**Kick-off: powered elbow trainer for home loan**

Regional health services lend patients a tabletop machine that slowly bends and straightens the elbow after a fracture or surgery. They buy by public tender. We plan 1,200 machines a year. Patients use them at home, alone, after one fitting by a therapist.

What it must do:

- Take a left or right arm without conversion. The upper arm rests on the machine with up to 100 N. The forearm is held 140 to 190 mm from the elbow.
- Move the elbow from within 5 degrees of straight to at least 120 degrees of flexion, for every forearm in that range.
- Reach 5 degrees a second at the elbow, and run slower when set.
- Move a 2 kg forearm and hand, centred 200 mm from the elbow, against 4 N m of joint stiffness.
- Hold still when stopped or without power. A spasm may then put 49 N m on the machine's driven axis, and the drive must not give way.
- Let the therapist set narrower limits that the patient can't change from the hand control.
- Show its position with the power off.

Safety:

- The patient holds a stop control. No single short or break in its cord may defeat it, and restarting takes a deliberate act at the machine itself.
- The patient can get free without tools or power.

Limits and surroundings:

- With the arm support lowered, it takes up no more than 600 by 210 mm of table, without leads and hand control.
- One person carries it: 9 kg at most.
- It runs from the adapters that the services already stock: 24 V DC, 1 A, with a 5.5 x 2.1 mm barrel plug. No mains voltage enters the machine.
- Dry rooms, IP20.

Loan stores clean, check and reissue the machines, so drive and electronics must be reachable with ordinary tools.

# The design

**Where to put the hinge**

The obvious hinge line runs through the patient's elbow. It needs a post on each side at elbow height, a drive up there, and alignment for every patient, because any error pulls on the healing joint. I put the machine's axis in the base instead, about 90 mm under the elbow, and let the forearm cuff slide and swivel freely on two slotted arms. The forearm then finds its own path.

The slot line passes 40 mm off the axis, and the arms sweep 88 degrees, with the slots from 15 to 103 degrees above level. With the cuff 140 mm from the elbow:

- low end: 15 − asin((90 cos 15° − 40)/140) = −5 degrees
- high end: 103 + asin((40 − 90 cos 103°)/140) = 128 degrees

At 190 mm the range is about 1 to 123 degrees.

The price is a changing ratio. The elbow turns faster than the arms, by 1.2 at the low end and 1.7 at the high end on a short forearm, and gets that much less torque.

**Two arms rather than one**

A spasm of 49 N m on a cuff 155 mm along the slots gives 316 N. On a single arm, 82 mm off the middle, that is 26 N m of twist. A 36 x 3 mm plate would wind up by about 9 degrees over 155 mm.

With two arms the twist goes, and each takes half the torque: 24.5 N m on the 30 x 3 mm shank is 54 MPa. The arms are laser-cut S355. Their slots are 7.5 mm wide and turn up by 37 degrees near the tip.

The cuff ties the arms together. Its studs are screwed tight to a PA6-GF30 shell whose end flanges form the beam between them. Acetal shoes run in the slots. Spring washers give about 5 N of drag, enough to keep an empty cuff from wandering.

**A crank and a linear actuator**

A worm wheel on the axis is the compact alternative. The axis lies 14 mm under the sloping cover, so a full wheel has a radius of at most 12.5 mm, and its teeth would carry 49/0.0125 = 3,900 N. Lowering the axis takes it further from the elbow and worsens the ratio.

A bought 24 V actuator lies flat in the nose and pulls a 55 mm crank under the axis. Its self-locking screw is the brake.

- Throw: 2 × 55 × sin 48.5° = 82 mm of a 100 mm stroke, for a sweep of 97 degrees. The arms use 88 of these, and 76 mm.
- Lever: 55 mm in the middle, 55 × cos 48.5° = 36.4 mm at the low end, 55 × cos 37.9° = 43.4 mm at the high end, where the rod lies a little flatter.
- Torque at 400 N: 22 N m in the middle, 14.6 N m at the low end, 17 N m at the high end.
- Spasm: 49/0.0364 = 1,345 N, against 1,500 N of holding force.

A 45 mm crank would have 29.8 mm at the low end and put 1,640 N on the screw, which is too much.

The hardest place for the motor is leaving full flexion on a short forearm. If the arms used the whole sweep, up to 112 degrees, 14.6/1.7 = 8.6 N m would reach the elbow there. The forearm's weight would take 3.2 N m, the stiffness 4, and the arms' own weight about 0.5. Friction in the shoes and bushes may take another 1, which would leave no margin. So the high switch's slider meets a stop on the actuator's tube at 103 degrees: 400 × 0.0434/1.7 = 10 N m then meets 2.4 + 4 + 0.5 + 1 = 7.9. A long forearm still reaches 103 + asin((40 − 90 cos 103°)/190) = 121 degrees, and the slots' upward turn adds 2.

At 5 mm/s the arms turn at 5.2 degrees a second in the middle and 7.9 at the low end. The controller evens that out.

**Bearings in 12.5 mm of headroom**

A ball bearing 28 mm across needs 14 mm above the axis and there are 12.5. I use flanged sintered bronze bushes, 14 x 18 mm, in milled aluminium blocks. Half the rod's force and half the cuff's give 830 N on 14 x 14 mm, or 4.2 MPa.

The cross shaft is one turned piece, with the flats of both ends milled together so that the arms lie in phase. The flats are its weakest place: they leave a 10.9 mm round whole, and 24.5 N m on that alone gives 95 MPa. The hubs slide onto the flats, and their set screws lie under one plate.

**A welded frame, reamed afterwards**

At 1,200 a year, folded and laser-cut sheet needs no large tools. The tray is 2 mm S235. Brackets, lugs and cross ribs are 5 mm S355, welded to it; brackets and lugs stand in its slots on tabs.

Welding moves holes, so the bracket holes for the blocks' pins are reamed in line afterwards, as are the actuator lugs, through a 14 mm hole in each tray flange. Each block has a round dowel and a diamond pin. Two turned stays hold the brackets parallel and act as hard stops, 2 degrees beyond the low limit switch and 11 beyond the high one.

The cover is welded 1.5 mm sheet, with a bar under its roof that takes the cradle's front lug. Cuff shell, shoes, dial and controller case have shapes that sheet can't give, and are moulded. Foam is die-cut.

**Limits, stop and getting free**

The limit switches sit on sliders under the actuator's tube. The therapist moves them with a key through an 8 mm slot in the tray, out of reach of the hand control.

The stop key opens two normally closed switches, one to 5 V and one to ground. Each works its own transistor in series with a self-holding relay. A short between cores can't bridge both, and a broken stop core drops the relay. Only the reset button on the rear panel pulls it in again.

The bridge's shunt caps the motor at 0.6 A whatever the software does. That caps the torque at 22 N m and keeps the machine at 16 W.

Hook tape on all three straps frees the arm. A dial on one arm has a pointer that hangs plumb, so it reads without power.

**Leads**

No wire reaches the moving arms. The actuator's five-core lead runs along the tray's flange in three clips, with slack only for the actuator's swing. The controller's coiled cord enters through a gland at the rear. The main board sits on a drawer that also carries the rear fittings.

**Order of assembly and service**

1. Weld, ream and coat the tray. Press in the pin bushes.
2. Pin the actuator to its lugs, lay in the crankshaft, and pin the rod through the brackets' windows.
3. Slide on the bearing blocks and bolt them.
4. Slide in the drawer, plug it up, and fit the cover.
5. Fit the far arm, the cuff and the near arm, then the bearing plate.
6. Bolt on the cradle, and add the dial.

For service, the cradle comes off first, as its front edge overhangs the bearing plate's rear screws. With the bearing plate, the arms, the cover's screws and the drawer's two screws off, the cover lifts and opens drive and board.

**Check against the brief**

- Either arm: met; cradle and cuff are symmetrical.
- Range: met, −5 to 128 degrees at 140 mm and about 1 to 123 at 190 mm.
- Speed: met, 5.2 degrees a second at the arms' slowest point and more at the elbow. Running slower is left to the controller's firmware, as no key sets it, and is to be tested.
- Forearm and stiffness: met by the sum, 10 N m against 7.9 at the worst place, full flexion on a short forearm. The friction in it is an estimate, to be tested.
- Upper arm, 100 N: to be tested.
- Spasm: met for the drive, 1,345 of 1,500 N. The cuff shell, at an estimated 55 MPa on a short forearm, is to be tested.
- Holding without power, therapist's limits, position shown, release: met, by the self-locking screw, the sliders behind the tray's slot, the plumb pointer and the hook tape.
- Stop: met by the circuit; fault tests to follow.
- Table space: met, 183 of 210 mm over dial and cuff screw, and at most 567 of 600 mm with an empty cuff at the slots' tips.
- Mass: met, about 8 kg estimated, against 9.
- Adapter: met, 16 of 24 W through a 5.5 x 2.1 mm jack, so no mains voltage enters. IP20: met, the widest opening is the tray's 8 mm slot, and 12.5 is allowed.
- Access to drive and electronics: met, with ordinary keys and screwdrivers.
- Cleaning between loans: not shown. The pad's fabric facing and the cuff's foam liner are glued on; they need a wipeable surface or a way to change them.

**What I accept**

- The cradle's mounts count on the patient's shoulder. If it gave no support in a spasm, the front lug would be pulled up with about 980 N: 490 N a side, 14.5 mm from the screw heads. On a 17 x 2 mm section that is about 630 MPa, and it would bend. So the lug is S355 and 40 mm wide, with two screws a side: 490 × 14.5/(40 × 2²/6) = 266 MPa. The cover's 1.5 mm roof, held 39.5 mm from the screws, would by itself see 349 MPa even if all 148 mm of its flat shared the pull. A 40 x 4 mm S355 bar is welded under it from side to side and tapped for the screws: 490 × 39.5/(32 × 4²/6) = 227 MPa across the holes. The foot under the cradle takes the same pull about 21 mm outside its spot welds. At 24 x 2 mm it would see 640 MPa; in 3 mm S355 it sees 490 × 20.5/(24 × 3²/6) = 279 MPa. All three need a proof test, with the cradle and its straps on them. The cradle's own 1.5 mm sheet is still too weak for this pull. The straps hold it about 40 mm outside the foot's welds, and even if all 162 mm of its length shared the pull it would see 490 × 40/(162 × 1.5²/6) = 323 MPa, where DC01 yields at 280 or less. Its walls would fold in toward the arm. That stays open: before release the foot must reach out under the straps' anchors, or the cradle become thicker S355, and the sum be done again. A spasm the other way would pull the rear lug up with about 700 N: 350 × 18.5/(34 × 2²/6) = 286 MPa, too much for its DC01, and its screws hold in the bare roof. Lug and roof need stiffening there as at the front.
- A short forearm can be taken 5 degrees past straight unless the low switch is moved in. The instructions are to have it set to 25 degrees before each loan, which keeps such a forearm 8 short of straight, and the therapist moves it out only as far as that elbow may go. Nothing on the machine enforces this yet: the low slider needs a stop that is set to the forearm, or the services must say whether instructions are enough.
- There is no slip clutch or hand release; the straps are the way out.
- Play in the bushes leaves the arms free by about half a degree.
- The dial shows the arms' angle, not the elbow's.
- On a short forearm the top of the cuff would meet the rear strap from about 132 degrees of flexion if the upper arm is thick. The high end, at 128 degrees, leaves about 4, to be tried on a thick upper arm. If they touch, the high switch has to be moved in for such a patient. An empty cuff can touch that strap too.

design.py (build123d, millimetres) builds the pieces and their assembly, and ends with product, the parts list, where each made piece names the folder of its shop programs. Its other words: bodies: what moves as one, the first standing still; joins: how the copies of a body hold; joints: a tree, each at 0 in the pose drawn; after: joints that move first; holds_by: the pair that keeps a setting, or hand, or load; flexible: thin and springy; stops: copies that meet at the end of a range; loops: pins that close a linkage; cables: drawn only; order: each copy with the way it comes from, and how far; show: about six seconds of the product at work; in_place: wound, tied or threaded where it sits; carries: the load of its use; yearly: how many are made in a year; spec: the ratings, loads, sizes and flows of such a product; turn: leaves its place by turning; drives: what moves each axis; tools: tool points with their payload. Part 1 of 3:

FILE: design.py
"""Tabletop elbow trainer: a linear actuator in the base swings two slotted arms that carry a forearm cuff."""

import math

from build123d import *


def sin(degrees):
    return math.sin(math.radians(degrees))


def cos(degrees):
    return math.cos(math.radians(degrees))


def tan(degrees):
    return math.tan(math.radians(degrees))


# ---------------------------------------------------------------- sizes

# Screw holes
M3_CLEAR, M4_CLEAR, M5_CLEAR = 3.2, 4.5, 5.5
CLINCH_HOLE, STANDOFF_HOLE = 5.4, 4.2  # for self-clinching M4 nuts and M3 standoffs

# Cover
LENGTH, WIDTH, SKIN = 500, 136, 1.5
SKIRT_Z, NOSE_TOP, REAR_TOP, END_R = 4, 74, 107, 20
RAMP_X, RAMP_ANGLE, RAMP_BEND_R = 217, 16, 1.5
CREST_X = RAMP_X + (REAR_TOP - NOSE_TOP) / tan(RAMP_ANGLE)
INSIDE_Y = WIDTH / 2 - SKIN
COVER_SCREW_Z, SIDE_SCREWS_X, NOSE_SCREW_Y = 11, (74, 244, 414), 35
REAR_SCREW_Y, REAR_SCREW_Z, PORT_W, PORT_TOP = 54, 22, 80, 46
PLATE_L, PLATE_GAP, PLATE_SCREW_PITCH, PLATE_SCREWS_Y = 60, 0.6, 40, (33, 60)
HUB_NOTCH_D = 24

# Elbow axis: so far up the ramp and so far under it
AXIS_UP_RAMP, AXIS_DEPTH = 88, 14
AXIS_X = RAMP_X + AXIS_UP_RAMP * cos(RAMP_ANGLE) + AXIS_DEPTH * sin(RAMP_ANGLE)
AXIS_Z = NOSE_TOP + AXIS_UP_RAMP * sin(RAMP_ANGLE) - AXIS_DEPTH * cos(RAMP_ANGLE)
ARM_ANGLE = 32
ARM_LOW, ARM_HIGH = 15, 103  # between the limit switches: an elbow 90 above this axis goes from -5 to 128 degrees with the cuff 140 from it, and less far with the cuff further out
SWEEP = 97  # the crank is laid out for this much from the low end, which leaves it a longer lever at the high end

# Tray, ribs and brackets
FOOT_D, FOOT_H, FEET_X, FEET_Y = 20, 3, (28, 472), 46
TRAY_T, TRAY_R, TRAY_PLAY, FLANGE_H, CORNER_GAP = 2, 2, 0.4, 30, 1
FLOOR_Z = FOOT_H + TRAY_T
TRAY_X0, TRAY_X1, TRAY_Y = SKIN + TRAY_PLAY, LENGTH - SKIN - TRAY_PLAY, INSIDE_Y - TRAY_PLAY
THICK, TAB_L, TAB_H, TAB_PLAY, RIB_H = 5, 14, 1.8, 0.4, 11
BRACKET_FOOT, BRACKET_TOP, BRACKET_TABS, BRACKET_RIBS = (-58, 52), 14, (-28, 20), (-48, 40)
WINDOW_L, WINDOW_W, WINDOW_DROP = 82, 22, 45
STAY_D, STAY_END_D, STAY_END_L = 10, 6, 4
LUG_NOSE, LUG_R, LUG_TABS, LUG_RIBS = -47, 9, (-27, -1), (-39, -15)
ACCESS_D, EAR_L, EAR_H, SETTING_SLOT_W = 14, 44, 10, 8
CLIPS_X, CLIP_Z, CLIP_H = (232, 292, 352), 25.5, 5

# Drawer for the main board and the rear fittings
DRAWER_X0, DRAWER_Z, DRAWER_W = 372, FLOOR_Z + TRAY_PLAY, 76
PANEL_X, PANEL_W, PANEL_BOTTOM, PANEL_TOP = LENGTH + TRAY_T, 124, 14, 52
PORT_Z, SWITCH_Y, JACK_Y, RESET_Y, GLAND_Y = 26, -29, -12, 5.5, 27
SWITCH_CUT, JACK_HOLE, RESET_HOLE, GLAND_HOLE = (12.9, 19.2), 8.2, 8.2, 12.2

# Bearing blocks and crankshaft
BLOCK_L, BLOCK_H, BLOCK_Y0, BLOCK_Y1 = 55, 32, 28, 65
BLOCK_TOP = AXIS_DEPTH - SKIN
BLOCK_BOLT_PITCH, BLOCK_BOLT_DROP, BLOCK_BOLT_BORE, BLOCK_BOLT_SINK = 40, 8, 9.5, 12
BLOCK_TAP_DEPTH, BLOCK_DRILL_DEPTH, HUB_ROOM_DEPTH, KEY_WAY_W, KEY_WAY_FLOOR = 10, 12, 22, 6, 4
DOWEL_D, DOWEL_L, DOWEL_OUT, DOWEL_PITCH, DOWEL_DROP = 6, 14, 4.5, 24, 13.5
DOWEL_SEAT, DOWEL_SLIP, DOWEL_DRILL, DOWEL_SEAT_DEPTH, DOWEL_DRILL_DEPTH = DOWEL_D - 0.02, DOWEL_D + 0.03, DOWEL_D - 0.2, 10, 11
DIAMOND_HOLE, DIAMOND_PLAY, DIAMOND_LAND = 8, 0.06, 1.8  # the diamond pin takes up 0.13 of error in the pitch
BUSH_ID, BUSH_OD, BUSH_L, BUSH_FLANGE_D, BUSH_FLANGE_T = 14, 18, 14, 22, 2
JOURNAL_D, COLLAR_D, BARREL_D, END_PLAY, LEAD_IN = BUSH_ID - 0.1, 16, 20, 0.5, 0.5
FORK_Y, WELD_PLAY, CHEEK_R = 11.5, 0.2, 11
SHAFT_END, COLLAR_END = BLOCK_Y1, BLOCK_Y0 - BUSH_FLANGE_T - END_PLAY
FLATS_AF, FLATS_L, FLATS_PLAY = 10.94, 19.5, 0.06
PIN_D, PIN_PLAY, PIN_GRIP, CLIP_T, CLIP_GROOVE_D = 8, 0.04, 2 * (FORK_Y + THICK) + 0.5, 0.7, 6
PIN_BUSH_OD, PIN_BUSH_L, PIN_BUSH_FLANGE_D, PIN_BUSH_FLANGE_T = 10, 5.5, 15, 1
OVERTRAVEL, STOP_AT = 2, 40  # the cheeks meet a stay so far from the axis, 1.3 mm of stroke after the low limit switch has opened and 7.6 after the high one

# Actuator and linkage
STROKE, CLOSED, THRUST, HOLDING, ROD_SPEED, ROD_D, EYE_Z = 100, 205, 400, 1500, 5, 20, 28
MOTOR_Y, MOTOR_D, MOTOR_END, EYE_END, LEAD_D = 35, 38, 108, 9, 4.5
SLIDER_Y, SLIDER_L, SLIDER_W, SLIDER_H, SLIDERS_AT = -13, 12, 10, 3, 101  # the limit switches' sliders, under the tube; the middle of the throw lies so far from the rear eye
CRANK_R = 55  # it stays 41 degrees from dead centre
SPASM_TORQUE = 49  # N m that a patient may put on the locked drive
THROW, MID_SPAN = 2 * CRANK_R * sin(SWEEP / 2), CLOSED + STROKE / 2  # the throw ends 9 inside each end of the stroke
ROD_OFFSET = CRANK_R * cos(SWEEP / 2)  # the rod's line passes so far under the axis at both ends of the throw
EYE_REACH = math.hypot(MID_SPAN, ROD_OFFSET)
EYE_X = AXIS_X - math.sqrt(EYE_REACH**2 - (AXIS_Z - EYE_Z) ** 2)
END_TILT = math.degrees(math.asin((AXIS_Z - EYE_Z) / EYE_REACH) - math.asin(ROD_OFFSET / EYE_REACH))
CRANK_OUT = END_TILT + SWEEP / 2  # from plumb toward the shoulder, with the rod out
CRANK_IN = CRANK_OUT - (ARM_HIGH - ARM_LOW)
HIGH_SPAN = math.hypot(AXIS_X + CRANK_R * sin(CRANK_IN) - EYE_X, AXIS_Z - CRANK_R * cos(CRANK_IN) - EYE_Z)
SWITCH_SPANS = (HIGH_SPAN, MID_SPAN + THROW / 2)  # from eye to eye, where the high and the low limit switch open
CRANK_ANGLE = CRANK_OUT - (ARM_ANGLE - ARM_LOW)
PIN_X, PIN_Z = AXIS_X + CRANK_R * sin(CRANK_ANGLE), AXIS_Z - CRANK_R * cos(CRANK_ANGLE)
SPAN = math.hypot(PIN_X - EYE_X, PIN_Z - EYE_Z)
ROD_TILT = math.degrees(math.atan2(PIN_Z - EYE_Z, PIN_X - EYE_X))

# Arms: x along the straight of the slot, y across it, from the elbow axis
ARM_T, ARM_Y, ARM_W, ARM_END_R = 3, 82, 36, 26
SLOT_W, SLOT_OFFSET, SLOT_FROM, KNEE_AT, KNEE_R, TIP_ANGLE, TIP_L = 7.5, 40, 133, 261, 70, 37, 52
SLOT_TO = KNEE_AT - KNEE_R * tan(TIP_ANGLE / 2)
SHANK_ANGLE, SHANK_OFFSET, SHANK_W, HEEL_ANGLES = 42, 35, 30, (-39, -15)
UPPER_CORNERS_R, LOWER_CORNERS_R = (10, 25), (30, 20)
HUB_D, HUB_SPIGOT_D, HUB_SPIGOT_L, HUB_Y, HUB_BORE, SET_SCREW_AT = 22, 19, 2.8, SHAFT_END - FLATS_L - LEAD_IN, 15, 8
SET_SCREW_LEAN = RAMP_ANGLE + ARM_LOW + SWEEP / 2 - ARM_ANGLE  # toward the nose, so that it points out of the ramp in the middle of the sweep

# Dial
DIAL_D, DIAL_H, DIAL_WALL, DIAL_FACE_Z, DIAL_FACE_T, DIAL_RING_D = 52, 6.6, 1.8, 4, 1.8, 20
TICKS, TICK_R, TICK_L, TICK_W, TICK_DEPTH = 36, 20.5, 3, 0.7, 0.3
PEG_PITCH, PEG_D, PEG_HOLE = 32, 3, 3.2
POINTER_HUB_D, POINTER_L, POINTER_W, POINTER_T, POINTER_PIN_D, POINTER_PIN_L, POINTER_PLAY = 9.5, 20, 5, 1.8, 1.6, 6, 0.3
DIAL_RING_Z = DIAL_FACE_Z + 0.4

# Cuff: x along the forearm, z up from the swivel axis
CUFF_AT, CUFF_L, CUFF_WALL, CUFF_FLAT, CUFF_R, CUFF_BOTTOM, CUFF_TOP, CUFF_CORNER_R = 231, 108, 3, 8, 38, -43, 20, 10
CUFF_DRAFT, RIM_R, RIM_BOTTOM, RIM_T, RIM_ROOT_R, MOUTH_R = 0.6, 47, -52, 4, 3, 2.4
CUFF_Y = CUFF_FLAT + CUFF_R
LINER_T, LINER_L, LINER_TOP, LINER_BAND = 6, 94, 16, 48
WEB_T, HOOK_T, CUFF_STRAP_W, STRAP_Y, STRAP_BEND_R, STRAP_PLAY = 1.5, 1, 50, 35.6, 3, 0.05
TOP_PAD_L, TOP_PAD_T, TOP_PAD_ANGLE, TOP_PAD_CENTRE, TOP_PAD_SHIFT = 82, 4, 44, 3, -4
SKIRT_BOTTOM, SKIRT_T, SEAT_H = -12, 2.8, 0.6
SKIRT_RIB_X, SKIRT_RIB_T, STUD_BOSS_H, INNER_SEAT_W, INNER_SEAT_Y = 7, 1.8, 14, 15.4, CUFF_Y - CUFF_WALL - 0.1
STUD_D, STUD_WAIST_D, STUD_RIM_L, STUD_Y = 20, 14, 8, CUFF_FLAT + RIM_R + SEAT_H
SPIGOT_D, SPIGOT_AF, SPIGOT_PLAY, CLAMP_GAP = 10, 8, 0.2, 1  # two flats key it, and it ends so far short of the washer that the screw clamps the thinnest shell
SPIGOT_L = STUD_Y - INNER_SEAT_Y - CLAMP_GAP
STUD_WASHER_D, STUD_WASHER_T = 15, 2  # thick, as it bridges the spigot's hole
SHOE_W, SHOE_FLAT, SHOE_H, SHOE_FLANGE_D, SHOE_FLANGE_T, SHOE_HOLE = SLOT_W - 0.5, 6, ARM_T - 0.2, 16, 2, 5.2
SHOULDER_D, SHOULDER_L, SHOULDER_SINK, SHOULDER_THREAD_L = 5, 10, 3, 7
KNOB_D, KNOB_H, KNOB_WASHER_D, WASHER_T = 9, 4, 14, 1.2
WAVE_ID, WAVE_OD, WAVE_T, WAVE_H = 5.3, 12, 0.15, SHOULDER_L - SHOULDER_SINK - SHOE_FLANGE_T - ARM_T - WASHER_T
CUFF_LAPS = 25, 30  # degrees up the bilge that the strap's inner and outer end reach

# Cradle
CRADLE_X0, CRADLE_L, CRADLE_Z, CRADLE_FLAT, CRADLE_R, CRADLE_ANGLE = 311, 162, 126, 24, 32, 60
WALL_FRONT, WALL_REAR, CRADLE_CORNER_R = 17, 27, 12
PAD_T, PAD_OVERHANG, FACING_T = 5, 2, 1
STRAPS_X, STRAP_W, STRAP_CROWNS, STRAP_RADII = (358, 438), 38, (234, 240), (60, 62)
TUCK, TUCK_R, SEAM_GAP, SEWN_LAP, TAIL_SHORT = 20, 3, 0.2, 1.5 * STRAP_W, 10  # the free end stops so many degrees short of the crown
ANCHOR_T, ANCHOR_RIVET, ANCHOR_TIP_R, ANCHOR_NECK, RIVET_HOLE = 1, 14.5, 5, 4, 3.1
WIRE_D, LOOP_W, LOOP_H, LOOP_R, LOOP_GAP, LOOP_LEAN = 3, 47, 22, 4, 0.6, 10
EYE_R = WIRE_D / 2 + 0.1
MOUNT_T, MOUNT_R, MOUNT_BOLT_Z = 2, 2, 116
FRONT_X, FRONT_Y, FRONT_LUG_W, FRONT_FOOT_W, FRONT_SCREW_Y, FOOT_END_R = 353, 44, 40, 24, 27, 5
FRONT_SCREW_PITCH, FRONT_FOOT_T, ROOF_BAR_T = 24, 3, 4
REAR_X, REAR_Y, REAR_LUG_W, REAR_BOLT_PITCH, REAR_SCREW_PITCH, LUG_TOP = 438, 21, 34, 16, 20, 123
SPINE_X0, SPINE_X1, SPINE_SHALLOW, MOUNT_PLAY = 368, 467, 9, 0.35

# Main board
BOARD_X, BOARD_L, BOARD_W, BOARD_T, BOARD_HOLES, STANDOFF_L = 415, 76, 64, 1.6, (66, 54), 8
BOARD_Z = DRAWER_Z + STANDOFF_L
XH_PITCH, XH_H = 2.5, 9.8  # JST XH
SOCKETS = {"power": (4, 31, -12), "handset": (6, 31, 10), "actuator": (5, -31, 10)}  # ways, x and y on the board

HANDSET_AT, HANDSET_L, HANDSET_W, HALF_H, CASE_WALL, CASE_DRAFT, CASE_EDGE_R = (250, 135), 96, 40, 10, 2, 1.5, 4
CASE_SCREWS, BOSS_D, KEY_BOARD_Z = ((-28, 11), (-28, -11), (37, 0)), 5.4, 8
KEYS = {"UP": ((-9, 6.5), 8, 5), "DOWN": ((-9, -6.5), 8, 5), "AUTO": ((3, 0), 8, 5), "STOP": ((21, 0), 13, 2.5)}  # place, diameter, height of its switch
STOP_PITCH = 4.6  # of the two switches under the stop key
KEY_GAP, KEY_RISE, LAMP_AT, LAMP_HOLE = 0.3, 2, (35, 8), 3
KEYPAD_X, KEYPAD_L, KEYPAD_W, KEYPAD_WALL, STEM_D, KEY_PLAY = 6, 48, 28, 1.2, 4, 0.5
FACE_T, FACE_MARGIN, CORD_D, RELIEF_NECK_D = 0.3, 4.6, 3.5, 6.5
COIL_R, COIL_PITCH, COIL_TURNS = 11, 9, 15

UP = (Align.CENTER, Align.CENTER, Align.MIN)
DOWN = (Align.CENTER, Align.CENTER, Align.MAX)
SIDES = (-1, 1)


# ---------------------------------------------------------------- sections and outlines


def leftward(heading):
    return Vector(-sin(heading), cos(heading))


def walk(start, heading, moves):
    """Points and headings along each move: a length, or a bend (radius, degrees to the left)."""
    here, legs = Vector(*start), []
    for move in moves:
        if isinstance(move, tuple):
            radius, turn = math.copysign(move[0], move[1]), move[1]
            centre = here + leftward(heading) * radius
            legs.append([(centre - leftward(h) * radius, h) for h in (heading, heading + turn / 2, heading + turn)])
        else:
            legs.append([(here, heading), (here + leftward(heading - 90) * move, heading)])
        here, heading = legs[-1][-1]
    return legs


def band(start, heading, moves, thickness):
    """Section of a bent sheet: one face follows the moves, and the thickness lies to its left."""
    legs, edges = walk(start, heading, moves), []
    for leg in legs:
        for offset in (0, thickness):
            points = [p + leftward(h) * offset for p, h in leg]
            edges.append(Edge.make_line(*points) if len(points) == 2 else Edge.make_three_point_arc(*points))
    edges += [Edge.make_line(p, p + leftward(h) * thickness) for p, h in (legs[0][0], legs[-1][-1])]
    return Face(Wire.combine(edges)[0])


def trough(bottom, moves, thickness, far_moves=None):
    """A band whose moves lead from the middle of its underside to each edge; the far side may have its own."""
    edge, heading = walk((0, bottom), 0, moves)[-1][-1]
    middle = (moves[0][0], 2 * moves[0][1]) if isinstance(moves[0], tuple) else 2 * moves[0]
    return band((-edge.X, edge.Y), -heading, [*moves[:0:-1], middle, *(far_moves or moves)[1:]], thickness)


def channel(half_width, height, thickness, radius):
    """A U section by its outside sizes, standing on its web."""
    outside = radius + thickness
    return trough(0, [half_width - outside, (outside, 90), height - outside], thickness)


def outline(*corners):
    """A polygon of corners (x, y) or (x, y, radius)."""
    face = Face(Wire.make_polygon([c[:2] for c in corners]))
    for x, y, radius in (c for c in corners if len(c) == 3):
        face = face.fillet_2d(radius, [face.vertices().sort_by_distance((x, y, 0))[0]])
    return face


def meet(first, second):
    """Where two lines cross; each is (direction, offset to the left of the origin)."""
    (a, p), (b, q) = first, second
    return (p * cos(b) - q * cos(a)) / sin(b - a), (p * sin(b) - q * sin(a)) / sin(b - a)


def tangent(point, centre, radius, side):
    """Where a line from the point touches the circle."""
    dx, dy = point[0] - centre[0], point[1] - centre[1]
    angle = math.degrees(math.atan2(dy, dx) + side * math.acos(radius / math.hypot(dx, dy)))
    return centre[0] + radius * cos(angle), centre[1] + radius * sin(angle)


def ramp(along, across):
    """(x, z) from the elbow axis of a point given along the ramp and square to it."""
    return along * cos(RAMP_ANGLE) - across * sin(RAMP_ANGLE), along * sin(RAMP_ANGLE) + across * cos(RAMP_ANGLE)


def tabbed_edge(tabs, level):
    """Corners of the tabs that stand in the tray's slots."""
    return [p for x in tabs for p in ((x - TAB_L / 2, level), (x - TAB_L / 2, level - TAB_H), (x + TAB_L / 2, level - TAB_H), (x + TAB_L / 2, level))]


def facing(point, direction, x_dir=None):
    return Location(Plane(origin=point, x_dir=x_dir, z_dir=direction))


def turned(profile):
    """A half section (radius, z), ready to revolve about Z."""
    return Plane.XZ * Face(Wire.make_polygon(profile))


# ---------------------------------------------------------------- chassis

BOARD_POSTS = [(BOARD_X + i * BOARD_HOLES[0] / 2, j * BOARD_HOLES[1] / 2) for i in SIDES for j in SIDES]
COVER_SCREWS = (  # point on the cover's outside, and the way outward
    [((x, s * WIDTH / 2, COVER_SCREW_Z), (0, s, 0)) for s in SIDES for x in SIDE_SCREWS_X]
    + [((0, s * NOSE_SCREW_Y, COVER_SCREW_Z), (-1, 0, 0)) for s in SIDES]
)
DRAWER_SCREWS = [((LENGTH, s * REAR_SCREW_Y, REAR_SCREW_Z), (1, 0, 0)) for s in SIDES]
BLOCK_BOLTS = [(s * BLOCK_BOLT_PITCH / 2, -BLOCK_BOLT_DROP) for s in SIDES]
DOWELS = [(s * DOWEL_PITCH / 2, -DOWEL_DROP) for s in SIDES]
RIBS_X = [EYE_X + x for x in LUG_RIBS] + [AXIS_X + x for x in BRACKET_RIBS]


def crank_stop(side):
    """(x, z) from the elbow axis of the stay that the crank's flank meets beyond its sweep."""
    crank, reach = END_TILT + side * (SWEEP / 2 + OVERTRAVEL), side * (CHEEK_R + STAY_D / 2)
    return STOP_AT * sin(crank) + reach * cos(crank), -STOP_AT * cos(crank) + reach * sin(crank)


CRANK_STOPS = [crank_stop(s) for s in SIDES]


def make_tray(drilled=True):
    """Drill and reamer reach the welded anchor lugs through a hole in each flange; an ear keeps the flange whole above it."""
    bend = TRAY_R + TRAY_T
    inset, wall, rim = bend + CORNER_GAP, FLANGE_H - bend, FOOT_H + FLANGE_H
    with BuildPart() as tray:
        with BuildSketch(Plane.YZ.offset(TRAY_X0 + inset)):
            with Locations((0, FOOT_H)):
                add(channel(TRAY_Y, FLANGE_H, TRAY_T, TRAY_R))
        extrude(amount=TRAY_X1 - TRAY_X0 - 2 * inset)
        with BuildSketch(Plane.XZ):
            add(band((TRAY_X0, rim), -90, [wall, (bend, 90), TRAY_X1 - TRAY_X0 - 2 * bend, (bend, 90), wall], TRAY_T))
        extrude(amount=TRAY_Y - inset, both=True)
        with BuildSketch(*(Plane.XZ.offset(y) for y in (-TRAY_Y, TRAY_Y - TRAY_T))):
            with Locations((EYE_X, rim)):
                add(outline((-EAR_L / 2, 0), (EAR_L / 2, 0), (EAR_L / 2 - EAR_H, EAR_H, 8), (EAR_H - EAR_L / 2, EAR_H, 8)))
        extrude(amount=TRAY_T)
        with BuildSketch(Plane.XZ):
            with Locations((EYE_X, EYE_Z)):
                Circle(ACCESS_D / 2)
        extrude(amount=TRAY_Y, both=True, mode=Mode.SUBTRACT)
        with BuildSketch():
            with Locations([(AXIS_X + x, s * (BLOCK_Y0 - THICK / 2)) for x in BRACKET_TABS for s in SIDES] + [(EYE_X + x, s * (FORK_Y + THICK / 2)) for x in LUG_TABS for s in SIDES]):
                Rectangle(TAB_L + TAB_PLAY, THICK + TAB_PLAY)
            with Locations((TRAY_X1, 0)):  # the drawer's way in
                Rectangle(2 * inset, PORT_W)
            with Locations((EYE_X + SLIDERS_AT, SLIDER_Y)):  # a key reaches the limit switches from below; a finger doesn't pass
                SlotCenterToCenter(STROKE, SETTING_SLOT_W)
        extrude(amount=rim, mode=Mode.SUBTRACT)
        if drilled:
            with Locations([facing(*screw) for screw in COVER_SCREWS + DRAWER_SCREWS]):
                Hole(CLINCH_HOLE / 2, SKIN + TRAY_PLAY + TRAY_T + 1)
    return tray.part


def make_cross_rib():
    """Takes the actuator's thrust from the lugs and brackets out to the tray's flanges."""
    half, corner = TRAY_Y - TRAY_T - TAB_PLAY, TRAY_R + 1
    with BuildPart() as rib:
        with BuildSketch():
            add(outline((corner - half, 0), (half - corner, 0), (half, corner), (half, RIB_H), (-half, RIB_H), (-half, corner)))
        extrude(amount=THICK)
    return rib.part


def rib_notches(ribs, floor):
    return [Pos(x, floor) * Face.make_rect(THICK + TAB_PLAY, 2 * RIB_H) for x in ribs]


def make_bearing_bracket(drilled=True):
    """After welding, the holes of the blocks' pins are reamed through both brackets in line; those of their screws are tapped from each side."""
    floor, (nose, rear), slope = FLOOR_Z - AXIS_Z, BRACKET_FOOT, (RAMP_ANGLE, BLOCK_TOP - 1.5)
    with BuildPart() as bracket:
        with BuildSketch():
            add(outline((nose, floor), *tabbed_edge(BRACKET_TABS, floor), (rear, floor), (rear, BRACKET_TOP, 12), meet(slope, (0, BRACKET_TOP)), (*meet(slope, (90, -nose)), 12)))
            add(rib_notches(BRACKET_RIBS, floor), mode=Mode.SUBTRACT)
            with Locations(ramp(0, HUB_NOTCH_D / 2)):
                SlotCenterToCenter(HUB_NOTCH_D, HUB_NOTCH_D, rotation=90 + RAMP_ANGLE, mode=Mode.SUBTRACT)
            with Locations((0, -WINDOW_DROP)):  # the crank's pin goes in through it
                SlotOverall(WINDOW_L, WINDOW_W, mode=Mode.SUBTRACT)
            with Locations(CRANK_STOPS):
                Circle((STAY_END_D + WELD_PLAY) / 2, mode=Mode.SUBTRACT)
            if drilled:
                with Locations([ramp(*bolt) for bolt in BLOCK_BOLTS]):
                    Circle(5 / 2, mode=Mode.SUBTRACT)
                for dowel, hole in zip(DOWELS, (DOWEL_SLIP, DIAMOND_HOLE)):
                    with Locations(ramp(*dowel)):
                        Circle(hole / 2, mode=Mode.SUBTRACT)
        extrude(amount=THICK)
    return bracket.part


STAY_SHOULDER = BLOCK_Y0 - THICK


def make_stay():
    """Two of them keep the brackets parallel while these are welded in, and are the crank's hard stops."""
    r, spigot, end, c = STAY_D / 2, STAY_END_D / 2, STAY_SHOULDER + STAY_END_L, LEAD_IN
    with BuildPart() as stay:
        revolve(turned([(0, 0), (r, 0), (r, STAY_SHOULDER), (spigot, STAY_SHOULDER), (spigot, end - c), (spigot - c, end), (0, end)]), Axis.Z)
        mirror(about=Plane.XY)
    return stay.part


def make_anchor_lug(drilled=True):
    floor = FLOOR_Z - EYE_Z
    toe = (LUG_NOSE, floor + RIB_H + 8)
    with BuildPart() as lug:
        with BuildSketch():
            add(outline((LUG_NOSE, floor), *tabbed_edge(LUG_TABS, floor), (LUG_R, floor), (LUG_R, 0), tangent(toe, (0, 0), LUG_R, -1), (*toe, 4)))
            add(rib_notches(LUG_RIBS, floor), mode=Mode.SUBTRACT)
            Circle(LUG_R)
            if drilled:
                Circle(PIN_BUSH_OD / 2, mode=Mode.SUBTRACT)
        extrude(amount=THICK)
    return lug.part


def make_drawer():
    """Carries the main board and the rear fittings. It is slid in and plugged up before the cover goes on."""
    bend = TRAY_R + TRAY_T
    with BuildPart() as drawer:
        with BuildSketch(Plane.XZ):
            add(band((DRAWER_X0, DRAWER_Z), 0, [PANEL_X - DRAWER_X0 - bend, (bend, 90), PANEL_TOP - DRAWER_Z - bend], TRAY_T))
        extrude(amount=DRAWER_W / 2, both=True)
        with BuildSketch(Plane.YZ.offset(PANEL_X)):
            with Locations((0, (PANEL_BOTTOM + PANEL_TOP) / 2)):
                RectangleRounded(PANEL_W, PANEL_TOP - PANEL_BOTTOM, 4)
        extrude(amount=-TRAY_T)
        with BuildSketch(Plane.YZ.offset(PANEL_X)):
            with Locations((SWITCH_Y, PORT_Z)):
                Rectangle(*SWITCH_CUT)
            for y, hole in ((JACK_Y, JACK_HOLE), (RESET_Y, RESET_HOLE), (GLAND_Y, GLAND_HOLE)):
                with Locations((y, PORT_Z)):
                    Circle(hole / 2)
            with Locations([at[1:] for at, _ in DRAWER_SCREWS]):
                Circle(M4_CLEAR / 2)
        extrude(amount=-TRAY_T, mode=Mode.SUBTRACT)
        with Locations([(x, y, DRAWER_Z + TRAY_T) for x, y in BOARD_POSTS]):
            Hole(STANDOFF_HOLE / 2, TRAY_T)
    return drawer.part


BLOCK_W = BLOCK_Y1 - BLOCK_Y0
BLOCK_TAPS = [(s * PLATE_SCREW_PITCH / 2, y - BLOCK_Y0) for s in SIDES for y in PLATE_SCREWS_Y]
KEY_WAY_Z = HUB_Y + SET_SCREW_AT - BLOCK_Y0


def make_bearing_block():
    """Z runs outward along the elbow axis, from the face that lies on the bracket."""
    with BuildPart() as block:
        with BuildSketch():
            with Locations((0, BLOCK_TOP - BLOCK_H / 2)):
                Rectangle(BLOCK_L, BLOCK_H)
        extrude(amount=BLOCK_W)
        with Locations((0, 0, BLOCK_W)):
            Hole(BUSH_OD / 2)
        with BuildSketch(Plane.XY.offset(BLOCK_W)):  # room for the hub
            with Locations((0, HUB_NOTCH_D / 2)):
                SlotCenterToCenter(HUB_NOTCH_D, HUB_NOTCH_D, rotation=90)
        extrude(amount=-HUB_ROOM_DEPTH, mode=Mode.SUBTRACT)
        with Locations((0, KEY_WAY_FLOOR, KEY_WAY_Z)):  # lets a key reach the hub's set screw at every angle of the arms
            Box(BLOCK_L, BLOCK_TOP, KEY_WAY_W, align=(Align.CENTER, Align.MIN, Align.CENTER), mode=Mode.SUBTRACT)
        with Locations([facing((x, y, 0), (0, 0, -1)) for x, y in DOWELS]):
            CounterBoreHole(DOWEL_DRILL / 2, DOWEL_SEAT / 2, DOWEL_SEAT_DEPTH, DOWEL_DRILL_DEPTH)
        with Locations([(x, y, BLOCK_W) for x, y in BLOCK_BOLTS]):
            CounterBoreHole(M5_CLEAR / 2, BLOCK_BOLT_BORE / 2, BLOCK_BOLT_SINK)
        with Locations([facing((x, BLOCK_TOP, z), (0, 1, 0)) for x, z in BLOCK_TAPS]):
            CounterBoreHole(3.3 / 2, 4 / 2, BLOCK_TAP_DEPTH, BLOCK_DRILL_DEPTH)
        chamfer(block.faces().sort_by(Axis.Z)[0].edges().filter_by(GeomType.CIRCLE).sort_by(SortBy.RADIUS)[-1], LEAD_IN)
    return block.part


# ---------------------------------------------------------------- crankshaft and arms


def make_cross_shaft():
    """One piece from hub to hub; the cheeks slide on from its ends, up to the barrel."""
    r, collar, barrel, c = JOURNAL_D / 2, COLLAR_D / 2, BARREL_D / 2, LEAD_IN
    with BuildPart() as shaft:
        revolve(turned([(0, 0), (barrel, 0), (barrel, FORK_Y), (collar, FORK_Y), (collar, COLLAR_END), (r, COLLAR_END), (r, SHAFT_END - c), (r - c, SHAFT_END), (0, SHAFT_END)]), Axis.Z)
        with Locations([(0, s * (FLATS_AF / 2 + 2), SHAFT_END) for s in SIDES]):
            Box(JOURNAL_D, 4, FLATS_L, align=DOWN, mode=Mode.SUBTRACT)
        mirror(about=Plane.XY)
    return shaft.part


def make_crank_cheek(drilled=True):
    """X runs from the shaft to the pin."""
    with BuildPart() as cheek:
        with BuildSketch():
            with Locations((CRANK_R / 2, 0)):
                SlotCenterToCenter(CRANK_R, 2 * CHEEK_R)
            Circle((COLLAR_D + WELD_PLAY) / 2, mode=Mode.SUBTRACT)
            if drilled:
                with Locations((CRANK_R, 0)):
                    Circle(PIN_BUSH_OD / 2, mode=Mode.SUBTRACT)
        extrude(amount=THICK)
    return cheek.part


def make_arm():
    tip_offset = SLOT_OFFSET * cos(TIP_ANGLE) - KNEE_AT * sin(TIP_ANGLE)
    tip = Vector(KNEE_AT + TIP_L * cos(TIP_ANGLE), SLOT_OFFSET + TIP_L * sin(TIP_ANGLE))
    edges = []
    for side, heel, shank, radii in ((1, HEEL_ANGLES[0], SHANK_OFFSET, UPPER_CORNERS_R), (-1, HEEL_ANGLES[1], SHANK_OFFSET + SHANK_W, LOWER_CORNERS_R)):
        half = side * ARM_W / 2
        lines = [(heel, side * ARM_END_R), (SHANK_ANGLE, -shank), (0, SLOT_OFFSET + half), (TIP_ANGLE, tip_offset + half)]
        corners = [(*meet(a, b), r) for a, b, r in zip(lines, lines[1:], (*radii, KNEE_R - half))]
        first, last = leftward(heel) * side * ARM_END_R, tip + leftward(TIP_ANGLE) * half
        edges.append([(first.X, first.Y), *corners, (last.X, last.Y)])
    with BuildPart() as arm:
        with BuildSketch():
            add(outline(*edges[1], *edges[0][::-1]))
            Circle(ARM_END_R)
            with Locations(tip):
                Circle(ARM_W / 2)
            slot = [SLOT_TO - SLOT_FROM, (KNEE_R + SLOT_W / 2, TIP_ANGLE), TIP_L - (KNEE_AT - SLOT_TO)]
            add(band((SLOT_FROM, SLOT_OFFSET - SLOT_W / 2), 0, slot, SLOT_W), mode=Mode.SUBTRACT)
            with Locations((SLOT_FROM, SLOT_OFFSET), tip):
                Circle(SLOT_W / 2, mode=Mode.SUBTRACT)
            Circle((HUB_SPIGOT_D + WELD_PLAY) / 2, mode=Mode.SUBTRACT)
            with GridLocations(PEG_PITCH, 0, 2, 1):
                Circle(PEG_HOLE / 2, mode=Mode.SUBTRACT)
        extrude(amount=ARM_T)
    return arm.part


HUB_L = ARM_Y - HUB_Y
SOCKET_D, SOCKET_AF, SOCKET_L, PILOT_D = JOURNAL_D + 2 * FLATS_PLAY, FLATS_AF + FLATS_PLAY, FLATS_L + 1.5, 10.8
SOCKET_MOUTH, HUB_BORE_FROM = SOCKET_D + 2 * LEAD_IN, SOCKET_L + (HUB_BORE - PILOT_D) / 2 / tan(59)


def make_hub():
    """The socket opens into a wider bore, so that the broach passes right through."""
    r, spigot, pilot, c, end = HUB_D / 2, HUB_SPIGOT_D / 2, PILOT_D / 2, LEAD_IN, HUB_L + HUB_SPIGOT_L
    with BuildPart() as hub:
        revolve(turned([
            (r - c, 0), (r, c), (r, HUB_L), (spigot, HUB_L), (spigot, end - c), (spigot - c, end), (HUB_BORE / 2, end),
            (HUB_BORE / 2, HUB_BORE_FROM), (pilot, SOCKET_L), (pilot, SOCKET_MOUTH / 2 - pilot), (SOCKET_MOUTH / 2, 0),
        ]), Axis.Z)
        with BuildSketch():
            Circle(SOCKET_D / 2)
            Rectangle(HUB_D, SOCKET_AF, mode=Mode.INTERSECT)
        extrude(amount=end, mode=Mode.SUBTRACT)
        with Locations(facing((0, r, SET_SCREW_AT), (0, 1, 0))):
            Hole(5 / 2, r)
    return hub.part


# ---------------------------------------------------------------- cover


def make_cover_side():
    def under_plate(along, across):
        x, z = ramp(along, across)
        return AXIS_X + x, AXIS_Z + z

    reach, seat = PLATE_L / 2 + PLATE_GAP, BLOCK_TOP - TRAY_PLAY
    with BuildPart() as side:
        with BuildSketch():
            add(outline(
                (0, SKIRT_Z), (LENGTH, SKIRT_Z), (LENGTH, REAR_TOP, END_R), (CREST_X, REAR_TOP), under_plate(reach, AXIS_DEPTH), under_plate(reach, seat),
                under_plate(-reach, seat), under_plate(-reach, AXIS_DEPTH), (RAMP_X, NOSE_TOP, RAMP_BEND_R), (0, NOSE_TOP, END_R),
            ))
            with Locations(under_plate(0, HUB_NOTCH_D / 2)):
                SlotCenterToCenter(HUB_NOTCH_D, HUB_NOTCH_D, rotation=90 + RAMP_ANGLE, mode=Mode.SUBTRACT)
            with Locations([(x, COVER_SCREW_Z) for x in SIDE_SCREWS_X]):
                Circle(M4_CLEAR / 2, mode=Mode.SUBTRACT)
        extrude(amount=SKIN)
    return side.part


def make_nose_shell():
    setback = RAMP_BEND_R * tan(RAMP_ANGLE / 2)
    slope = AXIS_UP_RAMP - PLATE_L / 2 - PLATE_GAP - setback
    moves = [NOSE_TOP - SKIRT_Z - END_R, (END_R, -90), RAMP_X - END_R - setback, (RAMP_BEND_R, RAMP_ANGLE), slope]
    with BuildPart() as shell:
        with BuildSketch(Plane.XZ):
            add(band((0, SKIRT_Z), 90, moves, -SKIN))
        extrude(amount=INSIDE_Y, both=True)
        with Locations([facing((0, s * NOSE_SCREW_Y, COVER_SCREW_Z), (-1, 0, 0)) for s in SIDES]):
            Hole(M4_CLEAR / 2, SKIN)
    return shell.part


LUG_SCREWS = [(FRONT_X + i * FRONT_SCREW_PITCH / 2, s * FRONT_SCREW_Y) for i in SIDES for s in SIDES] + [(REAR_X + s * REAR_SCREW_PITCH / 2, 0) for s in SIDES]


def make_rear_shell():
    with BuildPart() as shell:
        with BuildSketch(Plane.XZ):
            add(band((CREST_X, REAR_TOP), 0, [LENGTH - CREST_X - END_R, (END_R, -90), REAR_TOP - SKIRT_Z - END_R], -SKIN))
        extrude(amount=INSIDE_Y, both=True)
        for screws, hole in ((LUG_SCREWS[:4], M4_CLEAR), (LUG_SCREWS[4:], CLINCH_HOLE)):
            with Locations([(x, y, REAR_TOP) for x, y in screws]):
                Hole(hole / 2, SKIN)
        with BuildSketch(Plane.YZ.offset(LENGTH)):
            RectangleRounded(PORT_W, 2 * PORT_TOP, 4)
            with Locations([at[1:] for at, _ in DRAWER_SCREWS]):
                Circle(M4_CLEAR / 2)
        extrude(amount=-SKIN, mode=Mode.SUBTRACT)
    return shell.part


def make_roof_bar():
    """Lies under the roof from side to side, and is tapped for the front lug's screws."""
    with BuildPart() as bar:
        with BuildSketch():
            Rectangle(FRONT_LUG_W, 2 * INSIDE_Y)
            with Locations([(x - FRONT_X, y) for x, y in LUG_SCREWS[:4]]):
                Circle(4 / 2, mode=Mode.SUBTRACT)
        extrude(amount=-ROOF_BAR_T)
    return bar.part


PLATE_SCREWS = [(i * PLATE_SCREW_PITCH / 2, j * y) for i in SIDES for j in SIDES for y in PLATE_SCREWS_Y]


def make_bearing_plate():
    with BuildPart() as plate:
        with BuildSketch():
            RectangleRounded(PLATE_L, WIDTH, 1)
            with Locations(PLATE_SCREWS):
                Circle(M4_CLEAR / 2, mode=Mode.SUBTRACT)
        extrude(amount=SKIN)
    return plate.part


# ---------------------------------------------------------------- cradle

WALL_Y = CRADLE_FLAT + CRADLE_R * sin(CRADLE_ANGLE)
WALL_Z = CRADLE_R * (1 - cos(CRADLE_ANGLE))


def wall_height(x):
    """Length of the cradle's slanting wall, x behind its front edge."""
    return WALL_FRONT + (WALL_REAR - WALL_FRONT) * x / CRADLE_L


def wall_plane(side, x=0, up=0):
    """On the outside of a wall of the cradle: Y runs up the wall, Z points out of it."""
    origin = (x, side * (WALL_Y + up * cos(CRADLE_ANGLE)), WALL_Z + up * sin(CRADLE_ANGLE))
    return Plane(origin=origin, x_dir=(-side, 0, 0), z_dir=(0, side * sin(CRADLE_ANGLE), -cos(CRADLE_ANGLE)))


def cradle_layer(depth, thickness, overhang):
    """The cradle's trough, or a layer that lies so deep inside it."""
    beyond = WALL_REAR + 10
    with BuildPart() as layer:
        with BuildSketch(Plane.YZ):
            add(trough(depth, [CRADLE_FLAT, (CRADLE_R - depth, CRADLE_ANGLE), WALL_REAR + overhang + 1], thickness))
        extrude(amount=CRADLE_L)
        for side in SIDES:
            rear = -side * CRADLE_L
            with BuildSketch(wall_plane(side)):
                add(outline((0, 0), (rear, 0), (rear, beyond), (0, beyond)))
                add(outline((0, 0), (rear, 0), (rear, WALL_REAR + overhang, CRADLE_CORNER_R), (0, WALL_FRONT + overhang, CRADLE_CORNER_R)), mode=Mode.SUBTRACT)
            extrude(amount=depth + thickness + 1, both=True, mode=Mode.SUBTRACT)
    return layer.part


ANCHORS = [wall_plane(side, x - CRADLE_X0, wall_height(x - CRADLE_X0)) for x in STRAPS_X for side in SIDES]


def make_cradle():
    with BuildPart() as cradle:
        add(cradle_layer(0, SKIN, 0))
        with Locations([Location(anchor) * Pos(0, -ANCHOR_RIVET) for anchor in ANCHORS]):
            Hole(RIVET_HOLE / 2, SKIN)
    return cradle.part


def make_cradle_pad():
    return cradle_layer(SKIN, PAD_T, PAD_OVERHANG)


def make_pad_facing():
    return cradle_layer(SKIN + PAD_T, FACING_T, PAD_OVERHANG)


def mount(half_width, profile, holes, web_holes=(), thickness=MOUNT_T):
    """A folded U, standing on its web: both legs have the profile (x, z) and the holes."""
    with BuildPart() as folded:
        with BuildSketch(Plane.YZ):
            add(channel(half_width, CRADLE_Z - REAR_TOP, thickness, MOUNT_R))
        extrude(amount=CRADLE_L, both=True)
        with BuildSketch(Plane.XZ):
            add(profile)
            for hole in holes:
                with Locations(hole):
                    Circle(M5_CLEAR / 2, mode=Mode.SUBTRACT)
        extrude(amount=half_width + 1, both=True, mode=Mode.INTERSECT)
        for x, y in web_holes:
            with Locations((x, y, MOUNT_T)):
                Hole(M4_CLEAR / 2, MOUNT_T)
    return folded.part


LUG_RISE, FOOT_DROP = MOUNT_BOLT_Z - REAR_TOP, CRADLE_Z - MOUNT_BOLT_Z
FRONT_LUG_Y, REAR_LUG_Y = FRONT_Y + MOUNT_PLAY + MOUNT_T, REAR_Y + MOUNT_PLAY + MOUNT_T
REAR_BOLTS_X = [s * REAR_BOLT_PITCH / 2 for s in SIDES]
CRADLE_BOLTS = [(FRONT_X, FRONT_Y, FRONT_FOOT_T)] + [(REAR_X + x, REAR_Y, MOUNT_T) for x in REAR_BOLTS_X]  # with the thickness under the nut


def make_front_lug(drilled=True):
    half, top = FRONT_LUG_W / 2, LUG_TOP - REAR_TOP
    leg = outline((-half, 0), (half, 0), (half, top, 7), (-half, top, 7))
    return mount(FRONT_LUG_Y, leg, [(0, LUG_RISE)] * drilled, [(x - FRONT_X, y) for x, y in LUG_SCREWS[:4]])


def make_rear_lug(drilled=True):
    half, top = REAR_LUG_W / 2, LUG_TOP - REAR_TOP
    leg = outline((-half, 0), (half, 0), (half, top, 7), (-half, top, 7))
    return mount(REAR_LUG_Y, leg, [(x, LUG_RISE) for x in REAR_BOLTS_X] * drilled, [(x - REAR_X, y) for x, y in LUG_SCREWS[4:]])


def make_cradle_foot(drilled=True):
    half, root, end = FRONT_FOOT_W / 2, MOUNT_T + MOUNT_R + 2, FOOT_DROP + FOOT_END_R
    leg = outline((-half, 0), (half, 0), (half, root), (half - 5, end, 4), (5 - half, end, 4), (-half, root))
    return mount(FRONT_Y, leg, [(0, FOOT_DROP)] * drilled, thickness=FRONT_FOOT_T)


def make_cradle_spine(drilled=True):
    front, rear, step, deep = SPINE_X0 - REAR_X, SPINE_X1 - REAR_X, -REAR_LUG_W / 2, FOOT_DROP + FOOT_END_R
    leg = outline((front, 0), (rear, 0), (rear, deep, 5), (step, deep, 3), (step - 6, SPINE_SHALLOW, 3), (front, SPINE_SHALLOW, 2))
    return mount(REAR_Y, leg, [(x, FOOT_DROP) for x in REAR_BOLTS_X] * drilled)


KNUCKLE_Z = ANCHOR_T + EYE_R


def make_strap_anchor(closed=True):
    """The knuckle is closed over the loop after fitting."""
    half, tip = STRAP_W / 2, (0, -ANCHOR_RIVET)
    plate = ANCHOR_RIVET + ANCHOR_TIP_R + 1
    knuckle = [(KNUCKLE_Z, 270)] if closed else [(KNUCKLE_Z, 180), math.pi / 2 * (EYE_R + ANCHOR_T / 2)]
    with BuildPart() as anchor:
        with BuildSketch(Plane.YZ):
            add(band((-plate, 0), 0, [plate, *knuckle], ANCHOR_T))
        extrude(amount=half, both=True)
        with BuildSketch():
            shoulders = [(s * half, -ANCHOR_NECK) for s in SIDES]
            add(outline((-half, 5), shoulders[0], tangent(shoulders[0], tip, ANCHOR_TIP_R, 1), tangent(shoulders[1], tip, ANCHOR_TIP_R, -1), shoulders[1], (half, 5)))
            with Locations(tip):
                Circle(ANCHOR_TIP_R)
                Circle(RIVET_HOLE / 2, mode=Mode.SUBTRACT)
        extrude(amount=2 * KNUCKLE_Z + 1, both=True, mode=Mode.INTERSECT)
    return anchor.part


def make_strap_loop():
    half = LOOP_W / 2
    with BuildPart() as loop:
        with BuildLine() as wire:
            FilletPolyline((LOOP_GAP / 2, 0), (half, 0), (half, LOOP_H), (-half, LOOP_H), (-half, 0), (-LOOP_GAP / 2, 0), radius=LOOP_R)
        with BuildSketch(Plane.YZ.offset(LOOP_GAP / 2)):
            Circle(WIRE_D / 2)
        sweep(path=wire.wire())
    return loop.part


CRADLE = Pos(CRADLE_X0, 0, CRADLE_Z)
LOOPS = [CRADLE * Location(anchor) * Pos(0, 0, KNUCKLE_Z) * Rot(CRADLE_ANGLE + LOOP_LEAN - 90, 0, 0) for anchor in ANCHORS]


WRAP_R = EYE_R + WEB_T


def strap_leg(which, past_bar):
    """Angle and length of the straight from the arch to the loop's bar; the strap's outside passes so far outside the bar's middle."""
    bar, radius = (LOOPS[2 * which] * Pos(0, LOOP_H)).position, STRAP_RADII[which]
    across, up = abs(bar.Y), bar.Z - STRAP_CROWNS[which] + radius
    reach = math.hypot(across, up)
    return math.degrees(math.atan2(across, up) - math.acos((radius - past_bar) / reach)), math.sqrt(reach**2 - (radius - past_bar) ** 2)


def strap_tuck(gap):
    """Behind the bar an end slants back to lie so far off the strap: the slant's length, and how much of the leg the fold takes."""
    slant = (EYE_R * (1 + cos(TUCK)) - (TUCK_R + WEB_T) * (1 - cos(TUCK)) - gap) / sin(TUCK)
    return slant, slant * cos(TUCK) + (WRAP_R + TUCK_R) * sin(TUCK)


def arm_strap(which):
    """An arch of loop-faced webbing, drawn crown down. One end is folded in round its loop and box-stitched; the other goes out through its loop and back up the arch."""
    radius, lining = STRAP_RADII[which], STRAP_RADII[which] - 2 * WEB_T - SEAM_GAP
    (angle, leg), (slant, fold) = strap_leg(which, WRAP_R), strap_tuck(SEAM_GAP)
    sewn = [(radius, angle), leg, (WRAP_R, 180 + TUCK), slant, (TUCK_R, -TUCK), leg - fold, (lining, -math.degrees((SEWN_LAP - leg + fold) / lining))]
    (far_angle, leg), (slant, fold) = strap_leg(which, -EYE_R), strap_tuck(HOOK_T)
    free = [leg, (EYE_R, -180 - TUCK), slant, (TUCK_R + WEB_T, TUCK), leg - fold, (radius + HOOK_T, TAIL_SHORT - far_angle)]
    tail, heading = walk((0, 0), 0, [(radius, far_angle), *free])[-1][-1]
    with BuildPart() as strap:
        with BuildSketch(Plane.YZ):
            add(band((-tail.X, tail.Y), -heading, [*free[::-1], (radius, far_angle + angle), *sewn[1:]], WEB_T))
        extrude(amount=STRAP_W / 2, both=True)
    return strap.part


def arm_hook_tape(which):
    """Sewn under the strap's free end; it grips the arch over 75 mm."""
    radius, (angle, leg) = STRAP_RADII[which], strap_leg(which, -EYE_R)
    start = (-radius * sin(TAIL_SHORT), radius * (1 - cos(TAIL_SHORT)))
    with BuildPart() as tape:
        with BuildSketch(Plane.YZ):
            add(band(start, 180 - TAIL_SHORT, [(radius, TAIL_SHORT - angle), leg - strap_tuck(HOOK_T)[1]], HOOK_T))
        extrude(amount=STRAP_W / 2, both=True)
    return tape.part


def make_front_strap():
    return arm_strap(0)


def make_rear_strap():
    return arm_strap(1)


# ---------------------------------------------------------------- cuff

CUFF_TURN = 90 - CUFF_DRAFT
CUFF_SIDE_Z = CUFF_BOTTOM + CUFF_R * (1 - cos(CUFF_TURN))


def cuff_room(radius, bottom):
    """The filled U section of the cuff, with its draft."""
    corner = CUFF_FLAT + radius * tan(CUFF_TURN / 2)
    top = 2 * CUFF_TOP
    flare = corner + (top - bottom) * tan(CUFF_DRAFT)
    return outline((-corner, bottom, radius), (corner, bottom, radius), (flare, top), (-flare, top))


def cuff_profile(half_length):
    """The cuff from the side: drafted ends and round top corners."""
    low = RIM_BOTTOM - 1
    foot = half_length - (CUFF_TOP - CUFF_CORNER_R - low) * tan(CUFF_DRAFT)
    head = half_length + CUFF_CORNER_R * tan(CUFF_DRAFT)
    return outline((-foot, low), (foot, low), (head, CUFF_TOP, CUFF_CORNER_R), (-head, CUFF_TOP, CUFF_CORNER_R))

def strap_slots():
    """Upright slots through the cuff's bilges, wider below."""
    with BuildPart() as slots:
        with BuildSketch(Plane.XY.offset(CUFF_BOTTOM)):
            with GridLocations(0, 2 * STRAP_Y + WEB_T, 1, 2):
                RectangleRounded(CUFF_STRAP_W + 3, WEB_T + 3, 1.5)
        extrude(amount=CUFF_SIDE_Z - CUFF_BOTTOM - 8, taper=1)
    return slots.part


def boss_wells(way):
    """Between the ribs, each stud's solid boss is cored from above (way 1) or below (-1)."""
    near, inner, outer = SKIRT_RIB_X - SKIRT_RIB_T / 2, CUFF_Y + 0.2, CUFF_FLAT + RIM_R - SKIRT_T
    with BuildPart() as wells:
        with BuildSketch(Plane.XY.offset(way * STUD_BOSS_H / 2)):
            with GridLocations(0, inner + outer, 1, 2):
                RectangleRounded(2 * near, outer - inner, 1)
        extrude(amount=way * (CUFF_TOP - STUD_BOSS_H / 2 + 1), taper=-CUFF_DRAFT)
    return wells.part


def cuff_skirts():
    """Along each top edge a second wall, flush with the flanges; it is cored from below, and two ribs and a solid boss join it to the trough at the stud."""
    roof, low, lean = CUFF_TOP - CUFF_WALL, SKIRT_BOTTOM - 1, tan(CUFF_DRAFT)
    shift, end, inside = (roof - low) * lean, CUFF_L / 2 - SKIRT_T, CUFF_FLAT + RIM_R - SKIRT_T
    far = SKIRT_RIB_X + SKIRT_RIB_T / 2 + shift
    with BuildPart() as pockets:
        with BuildSketch(Plane.XZ):
            for s in SIDES:
                add(outline((s * (far - shift), low), (s * (end + shift), low), (s * end, roof, CUFF_CORNER_R - CUFF_WALL), (s * far, roof, 1)))
        extrude(amount=CUFF_L, both=True)
        with BuildSketch(Plane.YZ):
            add(outline((-inside, low), (inside, low), (inside - shift, roof + 1), (shift - inside, roof + 1)))
        extrude(amount=CUFF_L, both=True, mode=Mode.INTERSECT)
    with BuildPart() as skirts:
        with BuildSketch(Plane.YZ):
            add(cuff_room(RIM_R, RIM_BOTTOM))
            split(bisect_by=Plane.XZ.offset(-SKIRT_BOTTOM), keep=Keep.BOTTOM)
        extrude(amount=CUFF_L, both=True)
        add([pockets.part, boss_wells(1), boss_wells(-1)], mode=Mode.SUBTRACT)
    return skirts.part


def spigot_section(play=0):
    with BuildSketch() as section:
        Circle((SPIGOT_D + play) / 2)
        Rectangle(STUD_D, SPIGOT_AF + play, mode=Mode.INTERSECT)
    return section.sketch


def make_cuff_shell():
    """Its two flanges are the beam from stud to stud."""
    waist, low, high = CUFF_L / 2 - RIM_T, RIM_BOTTOM - 1, 2 * CUFF_TOP + 1
    foot, head = (waist + (CUFF_TOP - z) * tan(CUFF_DRAFT) for z in (RIM_BOTTOM, high))
    with BuildPart() as shell:
        with BuildSketch(Plane.YZ):  # a flange at each end
            add(cuff_room(RIM_R, RIM_BOTTOM))
        extrude(amount=CUFF_L, both=True)
        with BuildSketch(Plane.XZ):
            add(outline((-foot, low), (foot, low), (head, high), (-head, high)))
        extrude(amount=CUFF_L, both=True, mode=Mode.SUBTRACT)
        with BuildSketch(Plane.YZ):  # the trough between them
            add(cuff_room(CUFF_R, CUFF_BOTTOM))
        extrude(amount=CUFF_L, both=True)
        fillet([edge for edge in shell.edges() if abs(abs(edge.center().X) - waist) < 2 and edge.is_interior], RIM_ROOT_R)
        add(cuff_skirts())
        with BuildSketch(Plane.XZ):
            add(cuff_profile(CUFF_L / 2))
        extrude(amount=CUFF_L, both=True, mode=Mode.INTERSECT)
        with BuildSketch(Plane.YZ):
            add(cuff_room(CUFF_R - CUFF_WALL, CUFF_BOTTOM + CUFF_WALL))
        extrude(amount=CUFF_L, both=True, mode=Mode.SUBTRACT)
        fillet([edge for edge in shell.edges(Select.LAST) if abs(edge.center().X) > waist or edge.center().Z > CUFF_TOP - 1], MOUTH_R)  # the lips flare
        add(strap_slots(), mode=Mode.SUBTRACT)
        with Locations([facing((0, s * STUD_Y, 0), (0, s, 0)) for s in SIDES]):  # square seats for the studs
            Cylinder(STUD_D / 2, SKIRT_T - SEAT_H, align=DOWN)
        with BuildSketch(*(Plane.XZ.offset(y) for y in (-INNER_SEAT_Y - 1, INNER_SEAT_Y))):  # and for their washers
            Circle(INNER_SEAT_W / 2)
            Rectangle(INNER_SEAT_W, INNER_SEAT_W / 2 + 1, align=DOWN[1:])
        extrude(amount=1)
        with BuildSketch(Plane.XZ):
            add(spigot_section(SPIGOT_PLAY))
        extrude(amount=CUFF_L, both=True, mode=Mode.SUBTRACT)
    return shell.part


def make_cuff_liner():
    """An H: the strap and the studs' screws lie between its wings."""
    bottom, radius = CUFF_BOTTOM + CUFF_WALL, CUFF_R - CUFF_WALL
    bilge_z = bottom + radius
    reach = (CUFF_FLAT + CUFF_L * sin(LINER_BAND), bilge_z - CUFF_L * cos(LINER_BAND))
    with BuildPart() as liner:
        with BuildSketch(Plane.YZ):
            add(trough(bottom, [CUFF_FLAT, (radius, CUFF_TURN), LINER_TOP - CUFF_SIDE_Z + 1], LINER_T))
        extrude(amount=LINER_L / 2, both=True)
        with BuildSketch(Plane.YZ):
            for s in SIDES:
                add(outline((s * CUFF_FLAT, bilge_z), (s * reach[0], reach[1]), (s * reach[0], CUFF_L), (s * CUFF_FLAT, CUFF_L)))
        extrude(amount=CUFF_STRAP_W / 2 + 2, both=True, mode=Mode.SUBTRACT)
        with BuildSketch(Plane.XZ):
            add(outline((-LINER_L / 2, CUFF_BOTTOM), (LINER_L / 2, CUFF_BOTTOM), (LINER_L / 2, LINER_TOP, 14), (-LINER_L / 2, LINER_TOP, 14)))
        extrude(amount=CUFF_L, both=True, mode=Mode.INTERSECT)
    return liner.part


def cuff_strap_half(gap, turn, lap):
    """From the crown down through a slot, then round the shell's underside, so far off it."""
    radius, bend = CUFF_R + gap + WEB_T, STRAP_BEND_R + WEB_T
    slant = (STRAP_Y + WEB_T - bend - CUFF_FLAT - (radius - bend) * sin(turn)) / cos(turn)
    slot_z = CUFF_BOTTOM + CUFF_R - (radius - bend) * cos(turn) + slant * sin(turn)
    return [(STRAP_Y + WEB_T, 90), TOP_PAD_CENTRE - slot_z, (bend, 90 - turn), slant, (radius, turn), 2 * CUFF_FLAT, (radius, lap)]


def make_cuff_strap():
    """Drawn crown down. Under the shell one end laps the other, on hook tape."""
    with BuildPart() as strap:
        with BuildSketch(Plane.YZ):
            add(trough(-WEB_T, cuff_strap_half(STRAP_PLAY + WEB_T + HOOK_T, 38, CUFF_LAPS[1]), WEB_T, cuff_strap_half(STRAP_PLAY, 42, CUFF_LAPS[0])))
        extrude(amount=CUFF_STRAP_W / 2, both=True)
    return strap.part


def make_cuff_hook_tape():
    """Sewn inside the strap's outer end."""
    depth = STRAP_PLAY + WEB_T + HOOK_T
    with BuildPart() as tape:
        with BuildSketch(Plane.YZ):
            add(trough(CUFF_BOTTOM - depth, [CUFF_FLAT, (CUFF_R + depth, CUFF_LAPS[0])], HOOK_T))
        extrude(amount=CUFF_STRAP_W / 2, both=True)
    return tape.part


def make_top_pad():
    """Drawn crown down, like the straps."""
    with BuildPart() as pad:
        with BuildSketch(Plane.YZ):
            add(trough(0, [(STRAP_Y, TOP_PAD_ANGLE), 5], TOP_PAD_T))
        extrude(amount=TOP_PAD_L / 2, both=True)
    return pad.part


STUD_L, STUD_TAP_DEPTH, STUD_DRILL_DEPTH = ARM_Y - SHOE_FLANGE_T - STUD_Y, 11.5, 14


def make_cuff_stud():
    """Z runs outward, from the shoulder on the shell. Screwed tight, the studs and the shell are one beam from arm to arm."""
    rim, waist, spigot, c = STUD_D / 2, STUD_WAIST_D / 2, SPIGOT_D / 2, LEAD_IN
    with BuildPart() as stud:
        revolve(turned([
            (0, -SPIGOT_L), (spigot - c, -SPIGOT_L), (spigot, c - SPIGOT_L), (spigot, 0), (rim, 0), (rim, STUD_RIM_L), (waist, STUD_RIM_L), (waist, STUD_L - c), (waist - c, STUD_L), (0, STUD_L),
        ]), Axis.Z)
        with Locations([(0, s * (SPIGOT_AF / 2 + 1), 0) for s in SIDES]):  # flats
            Box(SPIGOT_D, 2, SPIGOT_L, align=DOWN, mode=Mode.SUBTRACT)
        with Locations(facing((0, 0, -SPIGOT_L), (0, 0, -1))):
            CounterBoreHole(4.2 / 2, 5 / 2, STUD_TAP_DEPTH, STUD_DRILL_DEPTH)
        with Locations((0, 0, STUD_L)):
            CounterBoreHole(3.3 / 2, 4 / 2, STUD_TAP_DEPTH, STUD_DRILL_DEPTH)
            Hole(SHOULDER_D / 2, SHOULDER_SINK)
    return stud.part
